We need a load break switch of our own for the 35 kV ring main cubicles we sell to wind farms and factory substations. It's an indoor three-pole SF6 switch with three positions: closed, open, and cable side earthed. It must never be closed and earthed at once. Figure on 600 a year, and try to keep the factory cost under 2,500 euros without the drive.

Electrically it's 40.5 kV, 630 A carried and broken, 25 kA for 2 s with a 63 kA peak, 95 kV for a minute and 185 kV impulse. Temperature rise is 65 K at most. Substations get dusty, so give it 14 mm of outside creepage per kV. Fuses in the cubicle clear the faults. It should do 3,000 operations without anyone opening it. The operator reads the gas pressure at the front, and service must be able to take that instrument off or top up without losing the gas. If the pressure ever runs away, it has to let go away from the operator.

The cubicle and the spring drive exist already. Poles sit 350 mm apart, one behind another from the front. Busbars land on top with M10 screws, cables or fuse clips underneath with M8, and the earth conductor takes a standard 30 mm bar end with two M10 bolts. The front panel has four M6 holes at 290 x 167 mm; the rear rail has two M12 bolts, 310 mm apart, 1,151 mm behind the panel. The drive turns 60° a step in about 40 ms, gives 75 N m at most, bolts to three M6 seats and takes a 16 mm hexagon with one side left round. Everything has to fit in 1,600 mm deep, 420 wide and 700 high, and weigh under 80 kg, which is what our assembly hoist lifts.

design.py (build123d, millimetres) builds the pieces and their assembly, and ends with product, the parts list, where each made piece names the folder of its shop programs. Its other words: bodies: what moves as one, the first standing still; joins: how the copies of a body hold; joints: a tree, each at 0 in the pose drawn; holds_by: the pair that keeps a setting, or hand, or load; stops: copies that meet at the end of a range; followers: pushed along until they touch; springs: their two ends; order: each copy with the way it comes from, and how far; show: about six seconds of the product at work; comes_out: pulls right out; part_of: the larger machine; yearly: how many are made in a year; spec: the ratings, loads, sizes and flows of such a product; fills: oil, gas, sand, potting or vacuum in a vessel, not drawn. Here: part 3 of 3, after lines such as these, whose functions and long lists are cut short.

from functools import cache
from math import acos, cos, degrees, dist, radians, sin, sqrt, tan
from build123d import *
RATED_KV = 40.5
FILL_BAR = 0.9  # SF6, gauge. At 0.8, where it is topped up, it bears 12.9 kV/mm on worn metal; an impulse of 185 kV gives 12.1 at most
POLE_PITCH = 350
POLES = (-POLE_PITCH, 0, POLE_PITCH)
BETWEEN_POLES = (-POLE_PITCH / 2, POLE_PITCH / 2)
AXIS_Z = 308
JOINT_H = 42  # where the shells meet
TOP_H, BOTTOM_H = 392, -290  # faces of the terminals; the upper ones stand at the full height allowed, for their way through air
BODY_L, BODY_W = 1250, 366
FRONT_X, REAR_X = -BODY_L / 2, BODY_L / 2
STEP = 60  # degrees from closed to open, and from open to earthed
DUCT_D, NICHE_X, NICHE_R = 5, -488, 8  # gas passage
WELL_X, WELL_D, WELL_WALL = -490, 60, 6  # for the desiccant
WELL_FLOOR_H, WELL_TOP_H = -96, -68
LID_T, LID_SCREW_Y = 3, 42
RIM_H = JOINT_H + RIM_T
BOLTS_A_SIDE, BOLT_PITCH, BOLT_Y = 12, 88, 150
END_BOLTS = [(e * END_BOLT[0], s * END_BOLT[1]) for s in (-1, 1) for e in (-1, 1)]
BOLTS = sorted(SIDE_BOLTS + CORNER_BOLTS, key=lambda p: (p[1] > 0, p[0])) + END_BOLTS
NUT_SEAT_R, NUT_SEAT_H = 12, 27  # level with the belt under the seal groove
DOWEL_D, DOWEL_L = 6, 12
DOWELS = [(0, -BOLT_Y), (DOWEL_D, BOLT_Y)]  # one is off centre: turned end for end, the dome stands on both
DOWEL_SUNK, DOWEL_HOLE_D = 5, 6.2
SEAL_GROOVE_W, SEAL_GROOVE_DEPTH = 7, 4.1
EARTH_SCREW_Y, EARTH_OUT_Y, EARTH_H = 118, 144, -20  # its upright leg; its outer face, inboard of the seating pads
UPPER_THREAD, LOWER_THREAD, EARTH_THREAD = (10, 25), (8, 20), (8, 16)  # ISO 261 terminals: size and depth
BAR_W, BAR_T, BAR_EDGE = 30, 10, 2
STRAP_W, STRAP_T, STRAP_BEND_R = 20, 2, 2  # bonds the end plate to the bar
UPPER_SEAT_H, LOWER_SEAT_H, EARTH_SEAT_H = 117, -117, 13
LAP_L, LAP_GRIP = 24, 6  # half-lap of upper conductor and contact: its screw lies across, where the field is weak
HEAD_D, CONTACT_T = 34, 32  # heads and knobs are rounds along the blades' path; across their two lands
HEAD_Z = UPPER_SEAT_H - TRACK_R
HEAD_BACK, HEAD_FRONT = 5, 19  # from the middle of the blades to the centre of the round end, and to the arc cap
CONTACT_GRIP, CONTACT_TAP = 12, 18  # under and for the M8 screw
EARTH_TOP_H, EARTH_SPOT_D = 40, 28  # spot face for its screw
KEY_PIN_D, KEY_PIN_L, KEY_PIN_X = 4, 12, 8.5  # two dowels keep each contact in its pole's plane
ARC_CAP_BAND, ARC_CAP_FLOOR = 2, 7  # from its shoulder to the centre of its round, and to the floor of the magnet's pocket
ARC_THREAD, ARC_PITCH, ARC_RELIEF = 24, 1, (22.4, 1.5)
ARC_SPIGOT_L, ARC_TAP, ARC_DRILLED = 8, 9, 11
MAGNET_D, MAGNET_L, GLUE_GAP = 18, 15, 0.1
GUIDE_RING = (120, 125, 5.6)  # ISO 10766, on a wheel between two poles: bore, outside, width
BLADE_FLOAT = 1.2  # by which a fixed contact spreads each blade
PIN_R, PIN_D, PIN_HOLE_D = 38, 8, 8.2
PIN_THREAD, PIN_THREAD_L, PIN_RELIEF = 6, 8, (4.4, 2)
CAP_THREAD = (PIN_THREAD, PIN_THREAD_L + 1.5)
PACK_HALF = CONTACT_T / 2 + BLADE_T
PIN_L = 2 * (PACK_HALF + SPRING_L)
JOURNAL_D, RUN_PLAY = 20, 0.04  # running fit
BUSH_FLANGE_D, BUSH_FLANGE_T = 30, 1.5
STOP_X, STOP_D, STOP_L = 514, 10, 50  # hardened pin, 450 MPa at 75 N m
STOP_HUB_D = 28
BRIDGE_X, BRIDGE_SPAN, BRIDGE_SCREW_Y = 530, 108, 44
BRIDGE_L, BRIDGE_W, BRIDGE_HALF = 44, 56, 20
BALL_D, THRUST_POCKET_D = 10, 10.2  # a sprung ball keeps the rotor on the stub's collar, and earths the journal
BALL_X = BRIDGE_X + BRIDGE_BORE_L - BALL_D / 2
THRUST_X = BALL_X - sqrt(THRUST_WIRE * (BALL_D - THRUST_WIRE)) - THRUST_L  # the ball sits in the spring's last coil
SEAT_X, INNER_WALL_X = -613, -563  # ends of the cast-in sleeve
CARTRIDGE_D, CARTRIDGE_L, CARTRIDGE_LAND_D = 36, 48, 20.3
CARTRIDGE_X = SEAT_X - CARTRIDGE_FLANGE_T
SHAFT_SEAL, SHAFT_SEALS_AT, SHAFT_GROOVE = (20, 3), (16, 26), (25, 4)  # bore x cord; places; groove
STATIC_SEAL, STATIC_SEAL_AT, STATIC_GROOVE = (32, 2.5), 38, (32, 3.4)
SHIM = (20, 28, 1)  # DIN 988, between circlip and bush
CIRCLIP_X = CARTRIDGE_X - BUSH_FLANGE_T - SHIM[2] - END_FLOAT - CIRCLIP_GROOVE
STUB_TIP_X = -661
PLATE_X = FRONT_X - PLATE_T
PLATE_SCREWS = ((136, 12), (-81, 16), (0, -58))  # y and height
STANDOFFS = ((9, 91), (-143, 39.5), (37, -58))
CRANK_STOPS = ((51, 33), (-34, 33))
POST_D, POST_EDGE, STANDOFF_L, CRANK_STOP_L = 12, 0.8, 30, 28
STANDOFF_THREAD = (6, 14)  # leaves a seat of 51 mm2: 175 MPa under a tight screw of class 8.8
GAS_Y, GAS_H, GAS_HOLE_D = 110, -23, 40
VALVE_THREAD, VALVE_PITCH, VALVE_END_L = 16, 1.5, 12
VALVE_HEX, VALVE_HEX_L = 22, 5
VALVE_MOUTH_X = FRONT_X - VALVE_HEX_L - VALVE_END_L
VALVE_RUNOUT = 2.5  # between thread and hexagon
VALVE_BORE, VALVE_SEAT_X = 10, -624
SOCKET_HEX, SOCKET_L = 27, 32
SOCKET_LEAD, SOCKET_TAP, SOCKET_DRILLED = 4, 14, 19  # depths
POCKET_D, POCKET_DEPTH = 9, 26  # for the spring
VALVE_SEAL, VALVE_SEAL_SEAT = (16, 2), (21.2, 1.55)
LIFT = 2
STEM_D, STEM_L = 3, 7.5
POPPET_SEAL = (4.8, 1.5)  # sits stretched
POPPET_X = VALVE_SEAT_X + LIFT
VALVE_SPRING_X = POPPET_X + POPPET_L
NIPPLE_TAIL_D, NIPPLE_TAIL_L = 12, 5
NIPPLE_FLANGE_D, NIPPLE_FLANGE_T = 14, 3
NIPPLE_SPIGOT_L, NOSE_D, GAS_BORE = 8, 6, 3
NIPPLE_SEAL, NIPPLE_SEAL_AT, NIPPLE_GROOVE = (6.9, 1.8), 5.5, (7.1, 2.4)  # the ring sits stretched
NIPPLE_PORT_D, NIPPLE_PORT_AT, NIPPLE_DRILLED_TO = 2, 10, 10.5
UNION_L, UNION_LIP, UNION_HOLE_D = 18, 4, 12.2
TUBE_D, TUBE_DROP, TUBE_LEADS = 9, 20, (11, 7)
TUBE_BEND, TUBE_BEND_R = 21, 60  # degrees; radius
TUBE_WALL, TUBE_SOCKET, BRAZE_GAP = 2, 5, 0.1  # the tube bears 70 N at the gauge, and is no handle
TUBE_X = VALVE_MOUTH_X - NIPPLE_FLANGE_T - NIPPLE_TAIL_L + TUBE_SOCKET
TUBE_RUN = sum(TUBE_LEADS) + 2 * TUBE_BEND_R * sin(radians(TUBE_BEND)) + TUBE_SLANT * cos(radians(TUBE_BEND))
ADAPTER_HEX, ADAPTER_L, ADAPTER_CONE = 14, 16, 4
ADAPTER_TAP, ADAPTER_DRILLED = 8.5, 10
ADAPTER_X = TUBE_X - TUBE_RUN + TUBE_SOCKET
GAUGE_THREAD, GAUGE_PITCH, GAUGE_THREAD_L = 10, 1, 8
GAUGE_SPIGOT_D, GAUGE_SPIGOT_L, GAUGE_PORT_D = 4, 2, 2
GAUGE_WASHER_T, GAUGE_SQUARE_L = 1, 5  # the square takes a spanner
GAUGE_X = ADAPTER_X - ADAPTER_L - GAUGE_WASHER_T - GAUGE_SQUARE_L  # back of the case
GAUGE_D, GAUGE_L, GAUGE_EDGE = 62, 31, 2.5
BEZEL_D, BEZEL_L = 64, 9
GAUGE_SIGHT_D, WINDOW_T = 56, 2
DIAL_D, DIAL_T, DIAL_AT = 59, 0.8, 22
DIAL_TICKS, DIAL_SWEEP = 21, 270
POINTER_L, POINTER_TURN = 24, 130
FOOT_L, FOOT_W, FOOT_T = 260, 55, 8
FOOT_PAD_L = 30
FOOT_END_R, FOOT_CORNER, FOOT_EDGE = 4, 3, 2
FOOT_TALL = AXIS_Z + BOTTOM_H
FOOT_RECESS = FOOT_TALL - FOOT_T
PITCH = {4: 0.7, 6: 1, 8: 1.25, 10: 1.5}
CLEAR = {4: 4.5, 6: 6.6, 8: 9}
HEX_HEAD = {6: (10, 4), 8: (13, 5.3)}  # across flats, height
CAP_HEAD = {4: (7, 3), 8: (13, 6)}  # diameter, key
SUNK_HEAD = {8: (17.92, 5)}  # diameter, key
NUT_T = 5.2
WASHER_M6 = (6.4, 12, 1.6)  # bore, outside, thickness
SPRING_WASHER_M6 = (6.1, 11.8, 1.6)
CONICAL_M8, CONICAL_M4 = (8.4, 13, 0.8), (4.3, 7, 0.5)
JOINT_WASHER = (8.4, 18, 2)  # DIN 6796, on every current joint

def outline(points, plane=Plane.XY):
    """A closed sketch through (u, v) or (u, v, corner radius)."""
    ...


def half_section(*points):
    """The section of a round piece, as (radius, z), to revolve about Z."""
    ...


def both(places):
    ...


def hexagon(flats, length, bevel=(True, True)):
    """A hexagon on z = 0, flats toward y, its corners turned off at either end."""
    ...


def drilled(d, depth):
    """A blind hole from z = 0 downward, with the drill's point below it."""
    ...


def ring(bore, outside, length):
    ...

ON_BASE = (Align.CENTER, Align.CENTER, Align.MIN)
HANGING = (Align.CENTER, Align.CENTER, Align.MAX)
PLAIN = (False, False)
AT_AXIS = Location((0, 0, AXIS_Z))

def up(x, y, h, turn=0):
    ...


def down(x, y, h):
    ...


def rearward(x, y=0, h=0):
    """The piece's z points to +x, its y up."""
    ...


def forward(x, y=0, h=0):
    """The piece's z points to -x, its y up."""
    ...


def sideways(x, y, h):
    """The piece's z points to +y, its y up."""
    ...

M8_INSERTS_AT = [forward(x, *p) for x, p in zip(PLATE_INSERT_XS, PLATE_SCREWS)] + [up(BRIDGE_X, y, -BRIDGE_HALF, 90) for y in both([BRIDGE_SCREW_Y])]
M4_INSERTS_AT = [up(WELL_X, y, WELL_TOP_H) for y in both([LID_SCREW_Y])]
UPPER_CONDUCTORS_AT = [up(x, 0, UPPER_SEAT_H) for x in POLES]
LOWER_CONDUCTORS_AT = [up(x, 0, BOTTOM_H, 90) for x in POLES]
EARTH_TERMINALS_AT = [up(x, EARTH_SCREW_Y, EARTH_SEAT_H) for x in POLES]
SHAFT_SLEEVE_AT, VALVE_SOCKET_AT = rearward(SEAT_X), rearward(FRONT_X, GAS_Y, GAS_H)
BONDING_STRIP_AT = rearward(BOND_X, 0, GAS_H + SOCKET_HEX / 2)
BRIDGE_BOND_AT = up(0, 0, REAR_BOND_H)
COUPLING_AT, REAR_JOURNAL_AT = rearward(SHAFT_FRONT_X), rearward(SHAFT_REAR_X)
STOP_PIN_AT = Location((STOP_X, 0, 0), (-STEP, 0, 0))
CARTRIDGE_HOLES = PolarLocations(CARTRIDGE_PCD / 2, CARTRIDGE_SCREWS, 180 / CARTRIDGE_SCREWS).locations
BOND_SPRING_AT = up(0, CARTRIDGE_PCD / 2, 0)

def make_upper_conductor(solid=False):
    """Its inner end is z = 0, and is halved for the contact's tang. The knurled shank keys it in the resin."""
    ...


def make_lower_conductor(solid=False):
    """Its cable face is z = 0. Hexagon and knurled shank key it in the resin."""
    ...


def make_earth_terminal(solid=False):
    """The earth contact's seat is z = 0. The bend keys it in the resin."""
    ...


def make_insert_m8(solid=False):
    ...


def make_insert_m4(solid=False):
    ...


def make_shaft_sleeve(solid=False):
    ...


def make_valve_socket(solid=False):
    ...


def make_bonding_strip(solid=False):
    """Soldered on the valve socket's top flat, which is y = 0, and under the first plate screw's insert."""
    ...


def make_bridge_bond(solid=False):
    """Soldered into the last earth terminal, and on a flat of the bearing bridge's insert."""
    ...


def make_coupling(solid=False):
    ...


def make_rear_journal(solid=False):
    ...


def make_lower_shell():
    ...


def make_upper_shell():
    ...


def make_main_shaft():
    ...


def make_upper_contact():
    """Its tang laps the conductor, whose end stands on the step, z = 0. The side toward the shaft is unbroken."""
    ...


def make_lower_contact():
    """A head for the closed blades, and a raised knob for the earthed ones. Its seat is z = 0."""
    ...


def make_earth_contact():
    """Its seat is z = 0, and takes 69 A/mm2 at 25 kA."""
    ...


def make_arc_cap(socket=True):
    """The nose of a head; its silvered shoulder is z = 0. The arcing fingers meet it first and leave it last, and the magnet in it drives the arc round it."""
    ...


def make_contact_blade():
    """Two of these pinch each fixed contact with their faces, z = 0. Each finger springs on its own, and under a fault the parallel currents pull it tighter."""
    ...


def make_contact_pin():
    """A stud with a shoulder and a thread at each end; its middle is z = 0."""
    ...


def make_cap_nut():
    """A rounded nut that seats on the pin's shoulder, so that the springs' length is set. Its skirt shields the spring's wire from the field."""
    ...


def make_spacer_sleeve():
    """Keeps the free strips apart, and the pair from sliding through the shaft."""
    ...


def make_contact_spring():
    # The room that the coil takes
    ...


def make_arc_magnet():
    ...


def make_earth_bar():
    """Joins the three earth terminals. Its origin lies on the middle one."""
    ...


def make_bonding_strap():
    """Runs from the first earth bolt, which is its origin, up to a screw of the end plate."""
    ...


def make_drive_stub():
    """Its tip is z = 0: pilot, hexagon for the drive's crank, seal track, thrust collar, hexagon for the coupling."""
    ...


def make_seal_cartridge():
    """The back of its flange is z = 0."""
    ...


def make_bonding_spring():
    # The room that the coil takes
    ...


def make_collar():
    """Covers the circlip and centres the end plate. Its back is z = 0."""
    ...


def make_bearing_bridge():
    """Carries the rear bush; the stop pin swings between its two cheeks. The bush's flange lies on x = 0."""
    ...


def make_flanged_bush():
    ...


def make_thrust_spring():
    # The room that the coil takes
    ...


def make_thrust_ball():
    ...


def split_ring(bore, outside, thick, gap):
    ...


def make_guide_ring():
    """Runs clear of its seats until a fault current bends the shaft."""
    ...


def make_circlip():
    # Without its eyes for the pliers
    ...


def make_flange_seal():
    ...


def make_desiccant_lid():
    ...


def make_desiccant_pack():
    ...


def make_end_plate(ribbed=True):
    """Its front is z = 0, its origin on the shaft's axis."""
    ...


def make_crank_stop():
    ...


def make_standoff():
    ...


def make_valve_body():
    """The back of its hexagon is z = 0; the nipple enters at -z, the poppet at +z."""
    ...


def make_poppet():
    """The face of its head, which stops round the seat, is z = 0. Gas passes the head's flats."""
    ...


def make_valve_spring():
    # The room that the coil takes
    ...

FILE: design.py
def make_nipple():
    """Its flange bears on the valve's mouth at z = 0; its nose holds the poppet open."""
    tail, flange, spigot, nose = NIPPLE_TAIL_D / 2, NIPPLE_FLANGE_D / 2, VALVE_BORE / 2 - RUN_PLAY, NOSE_D / 2
    start, tip = -NIPPLE_FLANGE_T - NIPPLE_TAIL_L, POPPET_X - STEM_L - VALVE_MOUTH_X
    with BuildPart() as part:
        revolve(half_section((0, start), (tail, start), (tail, -NIPPLE_FLANGE_T), (flange, -NIPPLE_FLANGE_T), (flange, 0), (spigot, 0),
                             (spigot, NIPPLE_SPIGOT_L - 0.5), (spigot - 0.5, NIPPLE_SPIGOT_L), (nose, NIPPLE_SPIGOT_L), (nose, tip), (0, tip)), Axis.Z)
        with Locations((0, 0, NIPPLE_SEAL_AT - NIPPLE_GROOVE[1] / 2)):
            add(ring(NIPPLE_GROOVE[0], VALVE_BORE, NIPPLE_GROOVE[1]), mode=Mode.SUBTRACT)
        with Locations(down(0, 0, start)):
            Cylinder((TUBE_D + BRAZE_GAP) / 2, TUBE_SOCKET, align=HANGING, mode=Mode.SUBTRACT)
            add(drilled(GAS_BORE, NIPPLE_DRILLED_TO - start), mode=Mode.SUBTRACT)
        with Locations((0, 0, NIPPLE_PORT_AT)):
            Cylinder(NIPPLE_PORT_D / 2, 2 * NOSE_D, rotation=(90, 0, 0), mode=Mode.SUBTRACT)
    return part.part


def make_union_nut():
    with BuildPart() as part:
        add(hexagon(VALVE_HEX, UNION_L))
        with Locations((0, 0, UNION_L)):
            CounterBoreHole(UNION_HOLE_D / 2, (VALVE_THREAD - VALVE_PITCH) / 2, UNION_L - UNION_LIP)
            Hole(VALVE_THREAD / 2, UNION_L - UNION_LIP - NIPPLE_FLANGE_T)
        with Locations((0, 0, UNION_LIP)):  # thread relief
            Cylinder(VALVE_THREAD / 2 + 0.25, NIPPLE_FLANGE_T, align=ON_BASE, mode=Mode.SUBTRACT)
    return part.part


def make_gauge_tube():
    """Starts in the nipple and runs toward -x, through two bends."""
    corner = TUBE_BEND_R * tan(radians(TUBE_BEND / 2))
    with BuildPart() as part:
        with BuildLine(Plane.XZ):
            FilletPolyline((0, 0), (-TUBE_LEADS[0] - corner, 0), (TUBE_LEADS[1] + corner - TUBE_RUN, -TUBE_DROP), (-TUBE_RUN, -TUBE_DROP), radius=TUBE_BEND_R)
        with BuildSketch(Plane.YZ):
            Circle(TUBE_D / 2)
            Circle(TUBE_D / 2 - TUBE_WALL, mode=Mode.SUBTRACT)
        sweep()
    return part.part


def make_gauge_socket():
    """Brazed on the tube at z = 0; the gauge screws into its far end."""
    with BuildPart() as part:
        Cone(TUBE_D / 2 + 1, ADAPTER_HEX / 2 - 0.5, ADAPTER_CONE, align=ON_BASE)
        with Locations(up(0, 0, ADAPTER_CONE, 30)):
            add(hexagon(ADAPTER_HEX, ADAPTER_L - ADAPTER_CONE))
        with Locations(down(0, 0, 0)):
            CounterBoreHole(DUCT_D / 2, (TUBE_D + BRAZE_GAP) / 2, TUBE_SOCKET)
        with Locations((0, 0, ADAPTER_L)):  # ISO M10 x 1
            CounterBoreHole((GAUGE_THREAD - GAUGE_PITCH) / 2, GAUGE_THREAD / 2, ADAPTER_TAP, ADAPTER_DRILLED)
    return part.part


def make_gauge_case():
    """The back of the case is z = 0; the stem leaves it below the middle."""
    r, bezel, sight, room, glass = GAUGE_D / 2, BEZEL_D / 2, GAUGE_SIGHT_D / 2, DIAL_D / 2, GAUGE_L - 1
    stem = GAUGE_SQUARE_L + GAUGE_THREAD_L + GAUGE_SPIGOT_L
    with BuildPart() as part:
        revolve(half_section((0, 0), (r, 0, GAUGE_EDGE), (r, GAUGE_L - BEZEL_L), (bezel, GAUGE_L - BEZEL_L), (bezel, GAUGE_L, GAUGE_EDGE),
                             (sight, GAUGE_L), (sight, glass), (room, glass), (room, DIAL_AT), (0, DIAL_AT)), Axis.Z)
        with Locations((0, -TUBE_DROP, 0)):
            Box(ADAPTER_HEX, ADAPTER_HEX, GAUGE_SQUARE_L, align=HANGING)
            Cylinder(GAUGE_THREAD / 2, GAUGE_SQUARE_L + GAUGE_THREAD_L, align=HANGING)
            Cylinder(GAUGE_SPIGOT_D / 2, stem, align=HANGING)
            Cylinder(GAUGE_PORT_D / 2, stem, align=HANGING, mode=Mode.SUBTRACT)
    return part.part


def make_gauge_dial():
    with BuildPart() as part:
        Cylinder(DIAL_D / 2, DIAL_T, align=ON_BASE)
        with BuildSketch(Plane.XY.offset(DIAL_T)):
            for count, length, width in ((DIAL_TICKS, 3, 0.5), (DIAL_TICKS // 4 + 1, 6, 1)):
                with PolarLocations(POINTER_L + 2, count, 90 - DIAL_SWEEP / 2, DIAL_SWEEP, endpoint=True):
                    Rectangle(length, width, align=(Align.MAX, Align.CENTER))
        extrude(amount=-0.3, mode=Mode.SUBTRACT)
    return part.part


def make_gauge_pointer():
    with BuildPart() as part:
        Cylinder(2.5, 2.5, align=ON_BASE)
        extrude(outline([(-1.5, -POINTER_L / 3), (1.5, -POINTER_L / 3), (0.3, POINTER_L), (-0.3, POINTER_L)], Plane.XY.offset(1.5)), amount=0.5)
    return part.part


def make_gauge_window():
    with BuildPart() as part:
        Cylinder(DIAL_D / 2, WINDOW_T, align=HANGING)
    return part.part


def make_gauge_washer():
    return ring(GAUGE_THREAD + 0.2, ADAPTER_HEX - 0.5, GAUGE_WASHER_T)


# ================================================================ transport feet
def make_foot_bar():
    """Relieved between its two pads; the floor is z = 0."""
    with BuildPart() as part:
        with BuildSketch(Plane.YZ):
            RectangleRounded(FOOT_L, FOOT_TALL, FOOT_END_R, align=(Align.CENTER, Align.MIN))
        extrude(amount=FOOT_W, both=True)
        with BuildSketch(Plane.XZ):
            RectangleRounded(FOOT_W, FOOT_TALL, FOOT_EDGE, align=(Align.CENTER, Align.MIN))
        extrude(amount=FOOT_L, both=True, mode=Mode.INTERSECT)
        with BuildSketch():  # the rounds meet in mitres
            RectangleRounded(FOOT_W, FOOT_L, FOOT_CORNER)
        extrude(amount=FOOT_W, both=True, mode=Mode.INTERSECT)
        Box(FOOT_W, FOOT_L - 2 * FOOT_PAD_L, FOOT_RECESS, align=ON_BASE, mode=Mode.SUBTRACT)
        with Locations(down(0, 0, FOOT_RECESS)):  # for ISO 10642 M8
            CounterSinkHole(CLEAR[8] / 2, SUNK_HEAD[8][0] / 2, counter_sink_angle=90)
    return part.part


# ================================================================ standard parts
def make_hex_bolt(size, length):
    with BuildPart() as part:
        Cylinder(size / 2, length, align=HANGING)
        chamfer(part.edges().sort_by(Axis.Z)[0], 0.6)
        add(hexagon(*HEX_HEAD[size]))
    return part.part


def make_cap_screw(size, length):
    head, key = CAP_HEAD[size]
    with BuildPart() as part:
        Cylinder(size / 2, length, align=HANGING)
        Cylinder(head / 2, size, align=ON_BASE)
        ends = part.edges().filter_by(GeomType.CIRCLE).sort_by(Axis.Z)
        chamfer([ends[0], ends[-1]], size / 12)
        with Locations((0, 0, 0.45 * size)):
            add(hexagon(key, size, PLAIN), mode=Mode.SUBTRACT)
    return part.part


def make_sunk_screw(size, length):
    head, key = SUNK_HEAD[size]
    with BuildPart() as part:
        Cylinder(size / 2, length, align=HANGING)
        chamfer(part.edges().sort_by(Axis.Z)[0], size / 12)
        Cone(size / 2, head / 2, (head - size) / 2, align=HANGING)
        with Locations((0, 0, -0.4 * size)):
            add(hexagon(key, size, PLAIN), mode=Mode.SUBTRACT)
    return part.part


def make_nut():
    with BuildPart() as part:
        add(hexagon(HEX_HEAD[6][0], NUT_T))
        Hole(3)
    return part.part


def make_dowel(size, length):
    with BuildPart() as part:
        Cylinder(size / 2, length, align=ON_BASE)
        chamfer(part.edges().filter_by(GeomType.CIRCLE), size / 10)
    return part.part


def make_o_ring(bore, cord):
    with BuildPart() as part:
        Torus((bore + cord) / 2, cord / 2)
    return part.part


# ================================================================ places of repeated pieces
PINS = [(x, h) for x in POLES for h in (PIN_R, -PIN_R)]
LOWER_CONTACTS_AT, UPPER_CONTACTS_AT = [up(x, 0, LOWER_SEAT_H) for x in POLES], [down(x, 0, UPPER_SEAT_H) for x in POLES]
ARC_CAPS_AT = [at * sideways(0, HEAD_FRONT, HEAD_Z) for at in LOWER_CONTACTS_AT + UPPER_CONTACTS_AT]
KEY_PINS_AT = [at * up(x, 0, -KEY_PIN_L / 2) for at in LOWER_CONTACTS_AT + EARTH_TERMINALS_AT for x in both([KEY_PIN_X])]
INNER_SCREWS_AT = [at * up(0, 0, CONTACT_GRIP) for at in LOWER_CONTACTS_AT]
LAP_SCREWS_AT = [rearward(x + LAP_GRIP, 0, UPPER_SEAT_H + LAP_L / 2) for x in POLES]
EARTH_SCREWS_AT = [up(x, EARTH_SCREW_Y, EARTH_TOP_H) for x in POLES]
BRIDGE_SCREWS_AT = [up(BRIDGE_X, y, CONTACT_GRIP - BRIDGE_HALF) for y in both([BRIDGE_SCREW_Y])]
BAR_SCREWS_AT = [sideways(x, EARTH_OUT_Y + BAR_T + strap, EARTH_H) for x, strap in zip(POLES, (STRAP_T, 0, 0))]
PLATE_SCREWS_AT = [forward(PLATE_X, *p) for p in PLATE_SCREWS]
LID_SCREWS_AT = [at * up(0, 0, LID_T) for at in M4_INSERTS_AT]
CARTRIDGE_SCREWS_AT = [forward(CARTRIDGE_X) * at for at in CARTRIDGE_HOLES]
ON_CONICAL, ON_LOCK_WASHER, ON_JOINT_WASHER = up(0, 0, CONICAL_M8[2]), up(0, 0, CONICAL_M4[2]), up(0, 0, JOINT_WASHER[2])
GAUGE_AT = forward(GAUGE_X, GAS_Y, GAS_H)
UNION_X = VALVE_MOUTH_X - NIPPLE_FLANGE_T - UNION_LIP

if __name__ == "__main__":
    washer, spring_washer, conical = ring(*WASHER_M6), split_ring(*SPRING_WASHER_M6, 0.6), ring(*CONICAL_M8)
    flange_bolt, nut, inner_screw = make_hex_bolt(6, 50), make_nut(), make_cap_screw(8, 30)
    blade, contact_spring, cap_nut, bush = make_contact_blade(), make_contact_spring(), make_cap_nut(), make_flanged_bush()
    assembly = Compound(children=[
        AT_AXIS * make_lower_shell(),  # Lower shell-1
        *[AT_AXIS * at * make_lower_conductor() for at in LOWER_CONDUCTORS_AT],  # Lower conductor
        *[AT_AXIS * at * make_earth_terminal() for at in EARTH_TERMINALS_AT],  # Earth terminal
        *[AT_AXIS * at * make_insert_m8() for at in M8_INSERTS_AT],  # Insert M8
        *[AT_AXIS * at * make_insert_m4() for at in M4_INSERTS_AT],  # Insert M4
        AT_AXIS * SHAFT_SLEEVE_AT * make_shaft_sleeve(),  # Shaft sleeve-1
        AT_AXIS * VALVE_SOCKET_AT * make_valve_socket(),  # Valve socket-1
        AT_AXIS * BONDING_STRIP_AT * make_bonding_strip(),  # Bonding strip-1
        AT_AXIS * BRIDGE_BOND_AT * make_bridge_bond(),  # Bridge bond-1
        *[AT_AXIS * at * make_lower_contact() for at in LOWER_CONTACTS_AT],  # Lower contact
        *[AT_AXIS * at * make_earth_contact() for at in EARTH_TERMINALS_AT],  # Earth contact
        *[AT_AXIS * at * make_dowel(KEY_PIN_D, KEY_PIN_L) for at in KEY_PINS_AT],  # Contact dowel
        *[AT_AXIS * at * ON_JOINT_WASHER * make_cap_screw(8, 45) for at in EARTH_SCREWS_AT],  # Earth screw
        AT_AXIS * up(WELL_X, 0, WELL_FLOOR_H) * make_desiccant_pack(),  # Desiccant pack-1
        AT_AXIS * up(WELL_X, 0, WELL_TOP_H) * make_desiccant_lid(),  # Desiccant lid-1
        *[AT_AXIS * at * make_cap_screw(4, 10) for at in LID_SCREWS_AT],  # Lid screw

        AT_AXIS * make_upper_shell(),  # Upper shell-1
        *[AT_AXIS * at * make_upper_conductor() for at in UPPER_CONDUCTORS_AT],  # Upper conductor
        *[AT_AXIS * at * make_upper_contact() for at in UPPER_CONTACTS_AT],  # Upper contact
        *[AT_AXIS * at * make_arc_cap() for at in ARC_CAPS_AT],  # Arc cap
        *[AT_AXIS * at * up(0, 0, ARC_CAP_FLOOR) * make_arc_magnet() for at in ARC_CAPS_AT],  # Arc magnet

        *[AT_AXIS * at * ON_JOINT_WASHER * inner_screw for at in INNER_SCREWS_AT],  # Inner screw
        *[AT_AXIS * at * ON_JOINT_WASHER * make_cap_screw(8, 20) for at in LAP_SCREWS_AT],  # Lap screw
        *[AT_AXIS * at * ring(*JOINT_WASHER) for at in INNER_SCREWS_AT + LAP_SCREWS_AT + EARTH_SCREWS_AT + BAR_SCREWS_AT],  # Joint washer

        AT_AXIS * make_main_shaft(),  # Main shaft-1
        AT_AXIS * COUPLING_AT * make_coupling(),  # Coupling-1
        AT_AXIS * REAR_JOURNAL_AT * make_rear_journal(),  # Rear journal-1
        *[AT_AXIS * rearward(x - GUIDE_RING[2] / 2) * make_guide_ring() for x in BETWEEN_POLES],  # Guide ring
        AT_AXIS * STOP_PIN_AT * Location((0, 0, -STOP_HUB_D / 2)) * make_dowel(STOP_D, STOP_L),  # Stop pin-1
        *[AT_AXIS * way(x + d) * blade for x in POLES for way, d in ((forward, -CONTACT_T / 2), (rearward, CONTACT_T / 2))],  # Contact blade
        *[AT_AXIS * rearward(x - CONTACT_T / 2 + BLADE_FLOAT, 0, h) * make_spacer_sleeve() for x, h in PINS],  # Spacer sleeve
        *[AT_AXIS * rearward(x + d, 0, h) * contact_spring for d in (-PIN_L / 2, PACK_HALF) for x, h in PINS],  # Contact spring
        *[AT_AXIS * rearward(x, 0, h) * make_contact_pin() for x, h in PINS],  # Contact pin
        *[AT_AXIS * way(x + d, 0, h) * cap_nut for way, d in ((forward, -PIN_L / 2), (rearward, PIN_L / 2)) for x, h in PINS],  # Cap nut
        AT_AXIS * up(BRIDGE_X, 0, 0) * make_bearing_bridge(),  # Bearing bridge-1
        AT_AXIS * rearward(THRUST_X) * make_thrust_spring(),  # Thrust spring-1
        AT_AXIS * rearward(BALL_X) * make_thrust_ball(),  # Thrust ball-1
        *[AT_AXIS * at * ON_CONICAL * make_cap_screw(8, 25) for at in BRIDGE_SCREWS_AT],  # Bridge screw
        *[AT_AXIS * at * conical for at in BRIDGE_SCREWS_AT + PLATE_SCREWS_AT],  # Conical washer

        AT_AXIS * rearward(STUB_TIP_X) * make_drive_stub(),  # Drive stub-1
        AT_AXIS * SHAFT_SLEEVE_AT * make_seal_cartridge(),  # Seal cartridge-1
        *[AT_AXIS * at * bush for at in (rearward(CARTRIDGE_X), forward(SEAT_X + CARTRIDGE_L), rearward(BRIDGE_X))],  # Flanged bush
        *[AT_AXIS * rearward(SEAT_X + x) * make_o_ring(*SHAFT_SEAL) for x in SHAFT_SEALS_AT],  # Shaft seal
        AT_AXIS * rearward(SEAT_X + STATIC_SEAL_AT) * make_o_ring(*STATIC_SEAL),  # Cartridge seal-1
        AT_AXIS * forward(CARTRIDGE_X - BUSH_FLANGE_T) * ring(*SHIM),  # Shim-1
        AT_AXIS * rearward(CIRCLIP_X) * make_circlip(),  # Circlip-1
        *[AT_AXIS * at * ring(*CONICAL_M4) for at in CARTRIDGE_SCREWS_AT],  # Lock washer
        *[AT_AXIS * at * ON_LOCK_WASHER * make_cap_screw(4, 16) for at in CARTRIDGE_SCREWS_AT],  # Cartridge screw
        AT_AXIS * forward(SEAT_X) * BOND_SPRING_AT * make_bonding_spring(),  # Bonding spring-1
        AT_AXIS * forward(CARTRIDGE_X) * make_collar(),  # Collar-1

        AT_AXIS * up(0, 0, JOINT_H - SEAL_GROOVE_DEPTH / 2) * make_flange_seal(),  # Flange seal-1
        *[AT_AXIS * up(x, y, JOINT_H - DOWEL_SUNK) * make_dowel(DOWEL_D, DOWEL_L) for x, y in DOWELS],  # Shell dowel
        *[AT_AXIS * up(x, y, h) * washer for h in (RIM_H, NUT_SEAT_H - WASHER_M6[2]) for x, y in BOLTS],  # Flange washer
        *[AT_AXIS * up(x, y, RIM_H + WASHER_M6[2]) * spring_washer for x, y in BOLTS],  # Spring washer
        *[AT_AXIS * up(x, y, RIM_H + WASHER_M6[2] + SPRING_WASHER_M6[2]) * flange_bolt for x, y in BOLTS],  # Flange bolt
        *[AT_AXIS * down(x, y, NUT_SEAT_H - WASHER_M6[2]) * nut for x, y in BOLTS],  # Flange nut

        AT_AXIS * rearward(PLATE_X) * make_end_plate(),  # End plate-1
        *[AT_AXIS * forward(PLATE_X, *p) * make_standoff() for p in STANDOFFS],  # Standoff
        *[AT_AXIS * forward(PLATE_X, *p) * make_crank_stop() for p in CRANK_STOPS],  # Crank stop
        *[AT_AXIS * at * ON_CONICAL * make_cap_screw(8, 20) for at in PLATE_SCREWS_AT],  # Plate screw
        AT_AXIS * up(0, EARTH_OUT_Y, EARTH_H) * make_earth_bar(),  # Earth bar-1
        AT_AXIS * up(-POLE_PITCH, EARTH_OUT_Y + BAR_T, EARTH_H) * make_bonding_strap(),  # Bonding strap-1
        *[AT_AXIS * at * ON_JOINT_WASHER * make_hex_bolt(8, 25) for at in BAR_SCREWS_AT],  # Earth bolt

        AT_AXIS * VALVE_SOCKET_AT * make_valve_body(),  # Valve body-1
        AT_AXIS * rearward(FRONT_X + VALVE_SEAL_SEAT[1] / 2, GAS_Y, GAS_H) * make_o_ring(*VALVE_SEAL),  # Valve seal-1
        AT_AXIS * rearward(POPPET_X, GAS_Y, GAS_H) * make_poppet(),  # Poppet-1
        AT_AXIS * rearward(POPPET_X - POPPET_SEAL[1] / 2, GAS_Y, GAS_H) * make_o_ring(*POPPET_SEAL),  # Poppet seal-1
        AT_AXIS * rearward(VALVE_SPRING_X, GAS_Y, GAS_H) * make_valve_spring(),  # Valve spring-1
        AT_AXIS * rearward(VALVE_MOUTH_X, GAS_Y, GAS_H) * make_nipple(),  # Nipple-1
        AT_AXIS * rearward(VALVE_MOUTH_X + NIPPLE_SEAL_AT, GAS_Y, GAS_H) * make_o_ring(*NIPPLE_SEAL),  # Nipple seal-1
        AT_AXIS * rearward(UNION_X, GAS_Y, GAS_H) * up(0, 0, 0, 30) * make_union_nut(),  # Union nut-1
        AT_AXIS * up(TUBE_X, GAS_Y, GAS_H) * make_gauge_tube(),  # Gauge tube-1
        AT_AXIS * forward(ADAPTER_X, GAS_Y, GAS_H - TUBE_DROP) * make_gauge_socket(),  # Gauge socket-1
        AT_AXIS * forward(ADAPTER_X - ADAPTER_L, GAS_Y, GAS_H - TUBE_DROP) * make_gauge_washer(),  # Gauge washer-1
        AT_AXIS * GAUGE_AT * make_gauge_case(),  # Gauge case-1
        AT_AXIS * GAUGE_AT * up(0, 0, DIAL_AT) * make_gauge_dial(),  # Gauge dial-1
        AT_AXIS * GAUGE_AT * up(0, 0, DIAL_AT + DIAL_T, POINTER_TURN) * make_gauge_pointer(),  # Gauge pointer-1
        AT_AXIS * GAUGE_AT * up(0, 0, GAUGE_L - 1) * make_gauge_window(),  # Gauge window-1

        *[up(x, 0, 0) * make_foot_bar() for x in both([POLE_PITCH])],  # Foot bar
        *[down(x, 0, FOOT_RECESS) * make_sunk_screw(8, 25) for x in both([POLE_PITCH])],  # Foot bolt
    ])


# ================================================================ product
def copies(name, last, first=1):
    return [f"{name}-{k}" for k in range(first, last + 1)]


def made(name, material, finish, **more):
    return {name: {"folder": name.lower().replace(" ", "_"), "material": material, "finish": finish, **more}}


def thread(male, size, pitch, start, end, y=0):
    return {"male": male, "d": size, "pitch": pitch, "from": [0, y, start], "to": [0, y, end]}


def terminal(hole, face, way):
    size, depth = hole
    return thread(False, size, PITCH[size], face, face + way * depth)


def cap_thread():
    return thread(False, ARC_THREAD, ARC_PITCH, 0, 0) | {"from": [0, HEAD_FRONT, HEAD_Z], "to": [0, HEAD_FRONT - ARC_TAP, HEAD_Z]}


def o_ring(size):
    return {"bought": "ORING {:g}x{:g}".format(*size), "material": "rubber EPDM", "finish": "black rubber"}


def put(names, way=None, travel=None):
    step = {"put": [names] if isinstance(names, str) else names}
    return step | {"from": way, "travel": travel} if way else step


def under_flange(names):
    """In from either side, then up onto the bolts; at the ends, straight up."""
    half = (len(names) - len(END_BOLTS)) // 2
    near, far, ends = names[:half], names[half:2 * half], names[2 * half:]
    return [{"put": row, "path": [[0, 0, -18], [0, side * BOLT_Y, 0]]} for side, row in ((-1, near), (1, far))] + [put(ends, BELOW, 170)]


def contact_group(name, k, *cap):
    """A fixed contact takes its dowels and its arc cap at the bench."""
    copy = f"{name}-{k}"
    dowels = [put(DOWELLED[copy], BELOW, 15)] if copy in DOWELLED else []
    return {"group": f"{name.lower()} {k}", "steps": [put(copy), *dowels, *cap]}


def on_gas_axis(x):
    return [x, GAS_Y, AXIS_Z + GAS_H]


ABOVE, BELOW, FRONT, REAR, NEAR, FAR = [0, 0, 1], [0, 0, -1], [-1, 0, 0], [1, 0, 0], [0, -1, 0], [0, 1, 0]
RESIN, YELLOW_ZINC = "#a5702a plastic", "brass"
GAUGE = "pressure gauge 63 mm, -0.1 to 0.3 MPa, lower back connection M10x1"
N_BOLTS, N_PINS = len(BOLTS), len(PINS)
CAST_IN_LOWER = copies("Lower conductor", 3) + copies("Earth terminal", 3) + copies("Insert M8", 5) + copies("Insert M4", 2) + ["Shaft sleeve-1", "Valve socket-1"]
BONDS = ["Bonding strip-1", "Bridge bond-1"]
DOWELLED = {arm: copies("Contact dowel", 2 * k, 2 * k - 1) for k, arm in enumerate(copies("Lower contact", 3) + copies("Earth contact", 3), 1)}
GAUGE_PARTS = ["Gauge case-1", "Gauge dial-1", "Gauge pointer-1", "Gauge window-1"]
UNION_TRAVEL = UNION_L - UNION_LIP - NIPPLE_FLANGE_T

product = {
    "name": "Three-position SF6 load break switch, 40.5 kV 630 A",
    "yearly": 600,
    "part_of": "ring main cubicle with spring drive",
    "pieces": {
        **made("Lower shell", "cast epoxy", RESIN),
        **made("Upper shell", "cast epoxy", RESIN),
        **made("Main shaft", "cast epoxy", RESIN),
        **made("Upper conductor", "copper ETP", "silver", threads=[terminal(UPPER_THREAD, TOP_H - UPPER_SEAT_H, -1)]),
        **made("Lower conductor", "copper ETP", "silver", threads=[terminal(LOWER_THREAD, 0, 1)]),
        **made("Earth terminal", "copper ETP", "silver"),
        **made("Insert M8", "brass C360", "brass"),
        **made("Insert M4", "brass C360", "brass"),
        **made("Shaft sleeve", "aluminium 6061-T6", "aluminium"),
        **made("Valve socket", "brass C360", "brass", threads=[thread(False, VALVE_THREAD, VALVE_PITCH, SOCKET_LEAD, SOCKET_TAP)]),
        **made("Bonding strip", "copper ETP", "copper"),
        **made("Bridge bond", "copper ETP", "copper"),
        **made("Upper contact", "copper ETP", "silver", threads=[cap_thread()]),
        **made("Arc cap", "copper CuCr1Zr", "silver", threads=[thread(True, ARC_THREAD, ARC_PITCH, -ARC_RELIEF[1], -ARC_SPIGOT_L)]),
        **made("Lower contact", "copper ETP", "silver", threads=[cap_thread()]),
        **made("Earth contact", "copper ETP", "silver"),
        **made("Contact blade", "copper CuCr1Zr", "silver"),
        **made("Spacer sleeve", "brass C360", "brass"),
        **made("Contact spring", "spring steel", "steel"),
        **made("Contact pin", "stainless steel 303", "stainless steel",
               threads=[thread(True, PIN_THREAD, PITCH[PIN_THREAD], end * (PIN_L / 2 + PIN_RELIEF[1]), end * (PIN_L / 2 + PIN_THREAD_L)) for end in (-1, 1)]),
        **made("Cap nut", "brass C360", "brass", threads=[terminal(CAP_THREAD, 0, 1)]),
        **made("Coupling", "steel C45", "steel"),
        **made("Rear journal", "steel C45", "steel"),
        **made("Thrust spring", "spring steel", "steel"),
        **made("Drive stub", "alloy steel 42CrMo4", "blackened steel"),
        **made("Seal cartridge", "aluminium 6061-T6", "aluminium"),
        **made("Bonding spring", "stainless steel 304", "stainless steel"),
        **made("Bearing bridge", "aluminium 6061-T6", "aluminium"),
        **made("Collar", "acetal (POM)", "white plastic"),
        **made("Desiccant lid", "acetal (POM)", "white plastic"),
        **made("End plate", "mild steel S235", "zinc steel"),
        **made("Standoff", "mild steel S235", YELLOW_ZINC, set=True, threads=[terminal(STANDOFF_THREAD, STANDOFF_L, -1)]),
        **made("Crank stop", "mild steel S235", YELLOW_ZINC, set=True),
        **made("Earth bar", "copper ETP", "tin"),
        **made("Bonding strap", "copper ETP", "tin"),
        **made("Valve body", "brass C360", "brass", threads=[thread(True, VALVE_THREAD, VALVE_PITCH, VALVE_RUNOUT, VALVE_END_L),
                                                             thread(True, VALVE_THREAD, VALVE_PITCH, -VALVE_HEX_L - VALVE_RUNOUT, -VALVE_HEX_L - VALVE_END_L)]),
        **made("Poppet", "brass C360", "brass"),
        **made("Valve spring", "stainless steel 304", "stainless steel"),
        **made("Nipple", "stainless steel 304", "stainless steel"),
        **made("Union nut", "brass C360", "nickel", threads=[thread(False, VALVE_THREAD, VALVE_PITCH, UNION_L, UNION_L - UNION_TRAVEL)]),
        **made("Gauge tube", "stainless steel 304", "stainless steel"),
        **made("Gauge socket", "stainless steel 304", "stainless steel", threads=[thread(False, GAUGE_THREAD, GAUGE_PITCH, ADAPTER_L, ADAPTER_L - ADAPTER_TAP)]),
        **made("Foot bar", "mild steel S235", "zinc steel"),
        "Gauge case": {"bought": GAUGE, "material": "stainless steel 304", "finish": "stainless steel", "grams": 110,
                       "threads": [thread(True, GAUGE_THREAD, GAUGE_PITCH, -GAUGE_SQUARE_L, -GAUGE_SQUARE_L - GAUGE_THREAD_L, -TUBE_DROP)]},
        "Gauge dial": {"bought": GAUGE, "material": "aluminium", "finish": "white paint", "grams": 6},
        "Gauge pointer": {"bought": GAUGE, "material": "aluminium", "finish": "black paint", "grams": 0.2},
        "Gauge window": {"bought": GAUGE, "material": "glass", "finish": "clear", "grams": 14},
        "Gauge washer": {"bought": "DIN 7603 A copper sealing washer 10 x 13.5 x 1", "material": "copper", "finish": "copper", "grams": 0.6},
        "Arc magnet": {"bought": f"SmCo disc magnet {MAGNET_D} x {MAGNET_L}, axial", "material": "magnet SmCo", "finish": "dark grey paint", "grams": 32},
        "Desiccant pack": {"bought": "molecular sieve 13X pack 60 x 28", "material": "felt", "finish": "white felt", "grams": 55},
        "Flanged bush": {"bought": "ISO 3547 PTFE-lined flanged bush 20 x 23 x 16.5", "material": "bronze", "finish": "bronze", "grams": 16},
        "Guide ring": {"bought": "ISO 10766 PTFE guide ring {:g} x {:g} x {:g}, split".format(*GUIDE_RING), "material": "PTFE", "finish": "white plastic", "grams": 12},
        "Thrust ball": {"bought": f"BALL {BALL_D}"},
        "Shim": {"bought": "DIN 988 shim ring 20 x 28 x 1", "material": "steel", "finish": "steel", "grams": 2.4},
        "Circlip": {"bought": "DIN 471 circlip 20 x 1.2", "material": "spring steel", "finish": "blackened steel", "grams": 1.5},
        "Flange seal": {"bought": "O-ring 842 x 5.3 EPDM", "material": "rubber EPDM", "finish": "black rubber", "grams": 68},  # vulcanised from cord
        "Shaft seal": o_ring(SHAFT_SEAL),
        "Cartridge seal": o_ring(STATIC_SEAL),
        "Valve seal": o_ring(VALVE_SEAL),
        "Poppet seal": o_ring(POPPET_SEAL),
        "Nipple seal": o_ring(NIPPLE_SEAL),
        "Flange bolt": {"bought": "ISO4017 M6x50 8.8", "material": "steel", "finish": YELLOW_ZINC},
        "Flange nut": {"bought": "ISO4032 M6", "material": "steel", "finish": YELLOW_ZINC},
        "Flange washer": {"bought": "ISO7089 M6", "material": "steel", "finish": YELLOW_ZINC},
        "Spring washer": {"bought": "DIN 127 B spring washer M6", "material": "spring steel", "finish": YELLOW_ZINC, "grams": 0.9},
        "Conical washer": {"bought": "conical spring washer 8.4 x 13 x 0.8", "material": "spring steel", "finish": "steel", "grams": 0.5},
        "Joint washer": {"bought": "DIN 6796 conical spring washer 8.4 x 18 x 2", "material": "spring steel", "finish": "steel", "grams": 3.1},
        "Lock washer": {"bought": "conical spring washer 4.3 x 7 x 0.5", "material": "spring steel", "finish": "steel", "grams": 0.1},
        "Inner screw": {"bought": "ISO4762 M8x30"},
        "Lap screw": {"bought": "ISO4762 M8x20"},
        "Earth screw": {"bought": "ISO4762 M8x45"},
        "Bridge screw": {"bought": "ISO4762 M8x25"},
        "Plate screw": {"bought": "ISO4762 M8x20", "material": "steel", "finish": YELLOW_ZINC},
        "Cartridge screw": {"bought": "ISO4762 M4x16"},
        "Lid screw": {"bought": "ISO4762 M4x10", "material": "PA6", "finish": "white plastic"},  # no bare metal floats in the gas
        "Earth bolt": {"bought": "ISO4017 M8x25", "material": "steel", "finish": YELLOW_ZINC},
        "Foot bolt": {"bought": "ISO10642 M8x25", "material": "steel", "finish": "zinc steel"},
        "Stop pin": {"bought": f"ISO 8734 A hardened dowel pin {STOP_D} x {STOP_L}", "material": "bearing steel 100Cr6", "finish": "steel", "grams": 30},
        "Shell dowel": {"bought": f"ISO2338 {DOWEL_D}x{DOWEL_L}"},
        "Contact dowel": {"bought": f"ISO2338 {KEY_PIN_D}x{KEY_PIN_L}"},
    },
    "bodies": {
        "tank": ["Lower shell-1"],
        "rotor": ["Main shaft-1", "Coupling-1", "Rear journal-1", "Stop pin-1", "Thrust spring-1", "Thrust ball-1", "Drive stub-1", "Shim-1", "Circlip-1", *copies("Contact blade", 6),
                  *copies("Spacer sleeve", N_PINS), *copies("Contact spring", 2 * N_PINS), *copies("Contact pin", N_PINS), *copies("Cap nut", 2 * N_PINS),
                  *copies("Guide ring", 2)],
        "union nut": ["Union nut-1"],
        "gauge line": ["Nipple-1", "Nipple seal-1", "Gauge tube-1", "Gauge socket-1", "Gauge washer-1", *GAUGE_PARTS],
        "poppet": ["Poppet-1", "Poppet seal-1"],
    },
    "joins": [
        *[["Lower shell-1", copy, "overmould"] for copy in CAST_IN_LOWER + BONDS],
        ["Bonding strip-1", "Valve socket-1", "solder"],
        ["Bonding strip-1", "Insert M8-1", "solder"],
        ["Bridge bond-1", "Earth terminal-3", "solder"],
        ["Bridge bond-1", "Insert M8-5", "solder"],
        *[["Upper shell-1", copy, "overmould"] for copy in copies("Upper conductor", 3)],
        ["Main shaft-1", "Coupling-1", "overmould"],
        ["Main shaft-1", "Rear journal-1", "overmould"],
        *[[magnet, cap, "glue"] for magnet, cap in zip(copies("Arc magnet", 6), copies("Arc cap", 6))],
        *[[cap, contact, "glue"] for cap, contact in zip(copies("Arc cap", 6), copies("Lower contact", 3) + copies("Upper contact", 3))],  # releasable thread-locker; the shoulder stays dry
        *[[dowel, arm, "press"] for arm, dowels in DOWELLED.items() for dowel in dowels],
        *[[nut, pin, "glue"] for nut, pin in zip(copies("Cap nut", 2 * N_PINS), 2 * copies("Contact pin", N_PINS))],  # thread-locking compound
        ["Valve body-1", "Valve socket-1", "glue"],  # high-strength thread-locking compound: the union always gives first
        ["Stop pin-1", "Rear journal-1", "press"],
        ["Circlip-1", "Drive stub-1", "snap"],
        *[[copy, "Main shaft-1", "snap"] for copy in copies("Guide ring", 2)],
        ["Flanged bush-1", "Seal cartridge-1", "press"],
        ["Flanged bush-2", "Seal cartridge-1", "press"],
        ["Flanged bush-3", "Bearing bridge-1", "press"],
        *[[copy, "End plate-1", "stake"] for copy in copies("Standoff", 3) + copies("Crank stop", 2)],
        ["Gauge tube-1", "Nipple-1", "solder"],  # silver-brazed by torch
        ["Gauge tube-1", "Gauge socket-1", "solder"],  # silver-brazed by torch
    ],
    "joints": [
        # 0 closed, 60 open, 120 earthed. The spring drive, which is not fitted, turns the stub and latches each position;
        # without it, only the friction of seals and contacts keeps the balanced rotor in place
        {"name": "main shaft", "type": "hinge", "on": "tank", "moves": "rotor", "at": [SEAT_X, 0, AXIS_Z], "axis": REAR, "range": [0, 2 * STEP],
         "holds_by": ["Shaft seal-1", "Drive stub-1"]},
        {"name": "union", "type": "screw", "on": "tank", "moves": "union nut", "at": on_gas_axis(VALVE_MOUTH_X), "axis": FRONT, "pitch": VALVE_PITCH,
         "range": [0, 360 * UNION_TRAVEL / VALVE_PITCH], "comes_out": True},
        {"name": "gauge line", "type": "slide", "on": "tank", "moves": "gauge line", "at": on_gas_axis(VALVE_MOUTH_X), "axis": FRONT, "range": [0, UNION_TRAVEL], "comes_out": True},
        {"name": "poppet", "type": "slide", "on": "tank", "moves": "poppet", "at": on_gas_axis(POPPET_X), "axis": FRONT, "range": [0, LIFT]},
    ],
    "stops": [
        {"joint": "main shaft", "at": 0, "between": ["Stop pin-1", "Bearing bridge-1"]},
        {"joint": "main shaft", "at": 2 * STEP, "between": ["Stop pin-1", "Bearing bridge-1"]},
        {"joint": "gauge line", "at": 0, "between": ["Nipple-1", "Valve body-1"]},
        {"joint": "poppet", "at": LIFT, "between": ["Poppet-1", "Valve body-1"]},
    ],
    "followers": [  # the spring pushes poppet and nipple after the nut until the valve shuts; from there a hand draws the nipple out
        {"joint": "gauge line", "between": ["Nipple-1", "Union nut-1"], "toward": 1},
        {"joint": "poppet", "between": ["Poppet-1", "Nipple-1"], "toward": 1},
    ],
    "springs": [{"copy": "Valve spring-1", "from": ["tank", on_gas_axis(FRONT_X + POCKET_DEPTH)], "to": ["poppet", on_gas_axis(VALVE_SPRING_X)]}],
    # Circuits, all in solid copper. Supply: the cubicle's busbars, 40.5 kV, 630 A, on the upper conductors.
    # Main: upper conductor, upper contact, two blades, lower contact, lower conductor.
    # Earth: lower conductor, the lower contact's arm, two blades, earth contact, earth terminal, earth bar, the cubicle's earth.
    # Bonds: the strap earths the end plate; the plate earths valve and gauge through a screw and strip, sleeve and cartridge through a spring.
    # The last earth terminal earths the bridge through a strip, the bridge the rear journal through ball and spring. The drive's crank earths the stub.
    # The shaft's slots, on whose ends the driven blades slide apart, and the pins get PFPE contact grease before the blades go in.
    # Heads, knobs and blades are wiped with it before the tank is closed. The flange bolts are tightened to 5 N m.
    # Fuses in the cubicle clear faults. There is no motor, sensor or control wire: these come with the drive.
    "order": [  # both shells and the shaft are cast round their inserts, not pushed over them
        put(CAST_IN_LOWER),
        put(BONDS, REAR, 20),
        put("Lower shell-1", BELOW, 350),
        *[{"group": f"arc cap {k}", "steps": [put(f"Arc cap-{k}"), put(f"Arc magnet-{k}", way, 30)]} for k, way in enumerate(3 * [NEAR] + 3 * [FAR], 1)],
        *[contact_group("Lower contact", k, put(f"@arc cap {k}", FAR, 20)) for k in (1, 2, 3)],
        *[contact_group("Upper contact", k, put(f"@arc cap {k + 3}", NEAR, 20)) for k in (1, 2, 3)],
        *[contact_group("Earth contact", k) for k in (1, 2, 3)],
        *[put(f"@{name} contact {k}", ABOVE, 200) for name in ("lower", "earth") for k in (1, 2, 3)],
        put(copies("Joint washer", 3) + copies("Joint washer", 9, 7), ABOVE, 200),
        put(copies("Inner screw", 3) + copies("Earth screw", 3), ABOVE, 200),
        put("Desiccant pack-1", ABOVE, 150),
        put("Desiccant lid-1", ABOVE, 150),
        put(copies("Lid screw", 2), ABOVE, 150),
        {"group": "rear bearing", "steps": [put("Bearing bridge-1"), put("Flanged bush-3", FRONT, 40)]},
        {"group": "rotor", "steps": [
            put(["Coupling-1", "Rear journal-1"]),
            put("Main shaft-1", ABOVE, 80),
            put("Stop pin-1", [0, sin(radians(STEP)), cos(radians(STEP))], 60),
            put("Guide ring-1", FRONT, 30),
            put("Guide ring-2", REAR, 30),
            put(copies("Contact blade", 6), ABOVE, 170),
            put(copies("Spacer sleeve", N_PINS), NEAR, 50),
            put(copies("Contact pin", N_PINS), FRONT, 80),
            put(copies("Contact spring", N_PINS), FRONT, 30),
            put(copies("Contact spring", 2 * N_PINS, N_PINS + 1), REAR, 30),
            put(copies("Cap nut", N_PINS), FRONT, 27),
            put(copies("Cap nut", 2 * N_PINS, N_PINS + 1), REAR, 27),
            put("Thrust spring-1", REAR, 30),
            put("Thrust ball-1", REAR, 15),
            put("@rear bearing", REAR, 50)]},
        put("@rotor", ABOVE, 200),
        put(copies("Conical washer", 2), ABOVE, 80),
        put(copies("Bridge screw", 2), ABOVE, 80),
        {"group": "cartridge", "steps": [
            put("Seal cartridge-1"),
            put(copies("Shaft seal", 2), FRONT, 40),
            put("Flanged bush-1", FRONT, 20),
            put("Flanged bush-2", REAR, 20),
            put("Cartridge seal-1", REAR, 20),
            put("Drive stub-1", REAR, 110),
            put("Shim-1", FRONT, 45),
            put("Circlip-1", FRONT, 45)]},
        put("@cartridge", FRONT, 120),
        put(copies("Lock washer", 4), FRONT, 40),
        put(copies("Cartridge screw", 4), FRONT, 40),
        put("Valve spring-1", FRONT, 40),
        {"group": "poppet", "steps": [put("Poppet-1"), put("Poppet seal-1", FRONT, 12)]},
        {"group": "valve", "steps": [put("Valve body-1"), put("Valve seal-1", REAR, 15), put("@poppet", REAR, 25)]},
        put("@valve", FRONT, 40),
        {"group": "dome", "steps": [
            put(copies("Upper conductor", 3)),
            put("Upper shell-1", ABOVE, 380),
            *[put(f"@upper contact {k}", BELOW, 110) for k in (1, 2, 3)],
            *[{"put": names, "path": [[30, 0, 0], [0, 0, -110]]} for names in (copies("Joint washer", 6, 4), copies("Lap screw", 3))]]},
        put(["Flange seal-1", *copies("Shell dowel", 2)], ABOVE, 80),
        put("@dome", ABOVE, 100),
        put(copies("Flange washer", N_BOLTS), ABOVE, 20),
        put(copies("Spring washer", N_BOLTS), ABOVE, 20),
        put(copies("Flange bolt", N_BOLTS), ABOVE, 60),
        *under_flange(copies("Flange washer", 2 * N_BOLTS, N_BOLTS + 1)),
        *under_flange(copies("Flange nut", N_BOLTS)),
        put("Earth bar-1", FAR, 70),
        put("Bonding strap-1", FAR, 70),
        put(copies("Joint washer", 12, 10), FAR, 30),
        put(copies("Earth bolt", 3), FAR, 40),
        put(["Collar-1", "Bonding spring-1"], FRONT, 50),
        {"group": "end plate", "steps": [put("End plate-1"), put(copies("Standoff", 3) + copies("Crank stop", 2), FRONT, 15)]},
        put("@end plate", FRONT, 50),
        put(copies("Conical washer", 5, 3), FRONT, 40),
        put(copies("Plate screw", 3), FRONT, 40),
        put(copies("Foot bar", 2), BELOW, 20),
        put(copies("Foot bolt", 2), BELOW, 40),
        {"group": "gauge line", "steps": [
            put("Nipple-1"),
            put("Union nut-1", FRONT, 25),
            put("Gauge tube-1", FRONT, 12),
            put("Gauge socket-1", FRONT, 12),
            put("Nipple seal-1", REAR, 15),
            put("Gauge washer-1", FRONT, 10),
            put(GAUGE_PARTS, FRONT, 15)]},
        put("@gauge line", FRONT, 30),
    ],
    "show": [
        {"move": {"main shaft": STEP}, "seconds": 1},  # open
        {"move": {"main shaft": 2 * STEP}, "seconds": 1},  # earth
        {"move": {"union": 720}, "seconds": 1},  # slacken the gauge: the valve shuts
        {"move": {"union": 0}, "seconds": 1},
        {"move": {"main shaft": STEP}, "seconds": 1},
        {"move": {"main shaft": 0}, "seconds": 1},  # close
    ],
    "fills": [{"in": "Lower shell-1", "of": "SF6 gas", "litres": 52}],
    "spec": {
        "volts": 1000 * RATED_KV, "amps": 630, "hz": 50, "ka": 25, "bil_kv": 185, "cooling": "AN", "ip": "IP00",
        "watts_lost": 180,  # at the limit of 150 micro-ohms a pole; new contacts lose about half of it
        "grams": 71000,
        "size": [1410, BODY_W, AXIS_Z + TOP_H],
        "mates": [*[[copy, "M10"] for copy in copies("Upper conductor", 3)], *[[copy, "M8"] for copy in copies("Lower conductor", 3)],
                  *[[copy, "M6"] for copy in copies("Standoff", 3)], ["Earth bar-1", "bar end 30"]],
        "loads": [{"in": "Lower shell-1", "bar": FILL_BAR}, {"in": "Upper shell-1", "bar": FILL_BAR}, {"joint": "main shaft", "newton_metres": 75}],
        "flows": [{"of": "SF6 gas", "bar": FILL_BAR, "in": on_gas_axis(FRONT_X + SOCKET_L - 2), "out": [ADAPTER_X - TUBE_SOCKET - 0.5, GAS_Y, AXIS_Z + GAS_H - TUBE_DROP],
                   "open": {"union": 0}, "shut": {"union": 720}}],
    },
}
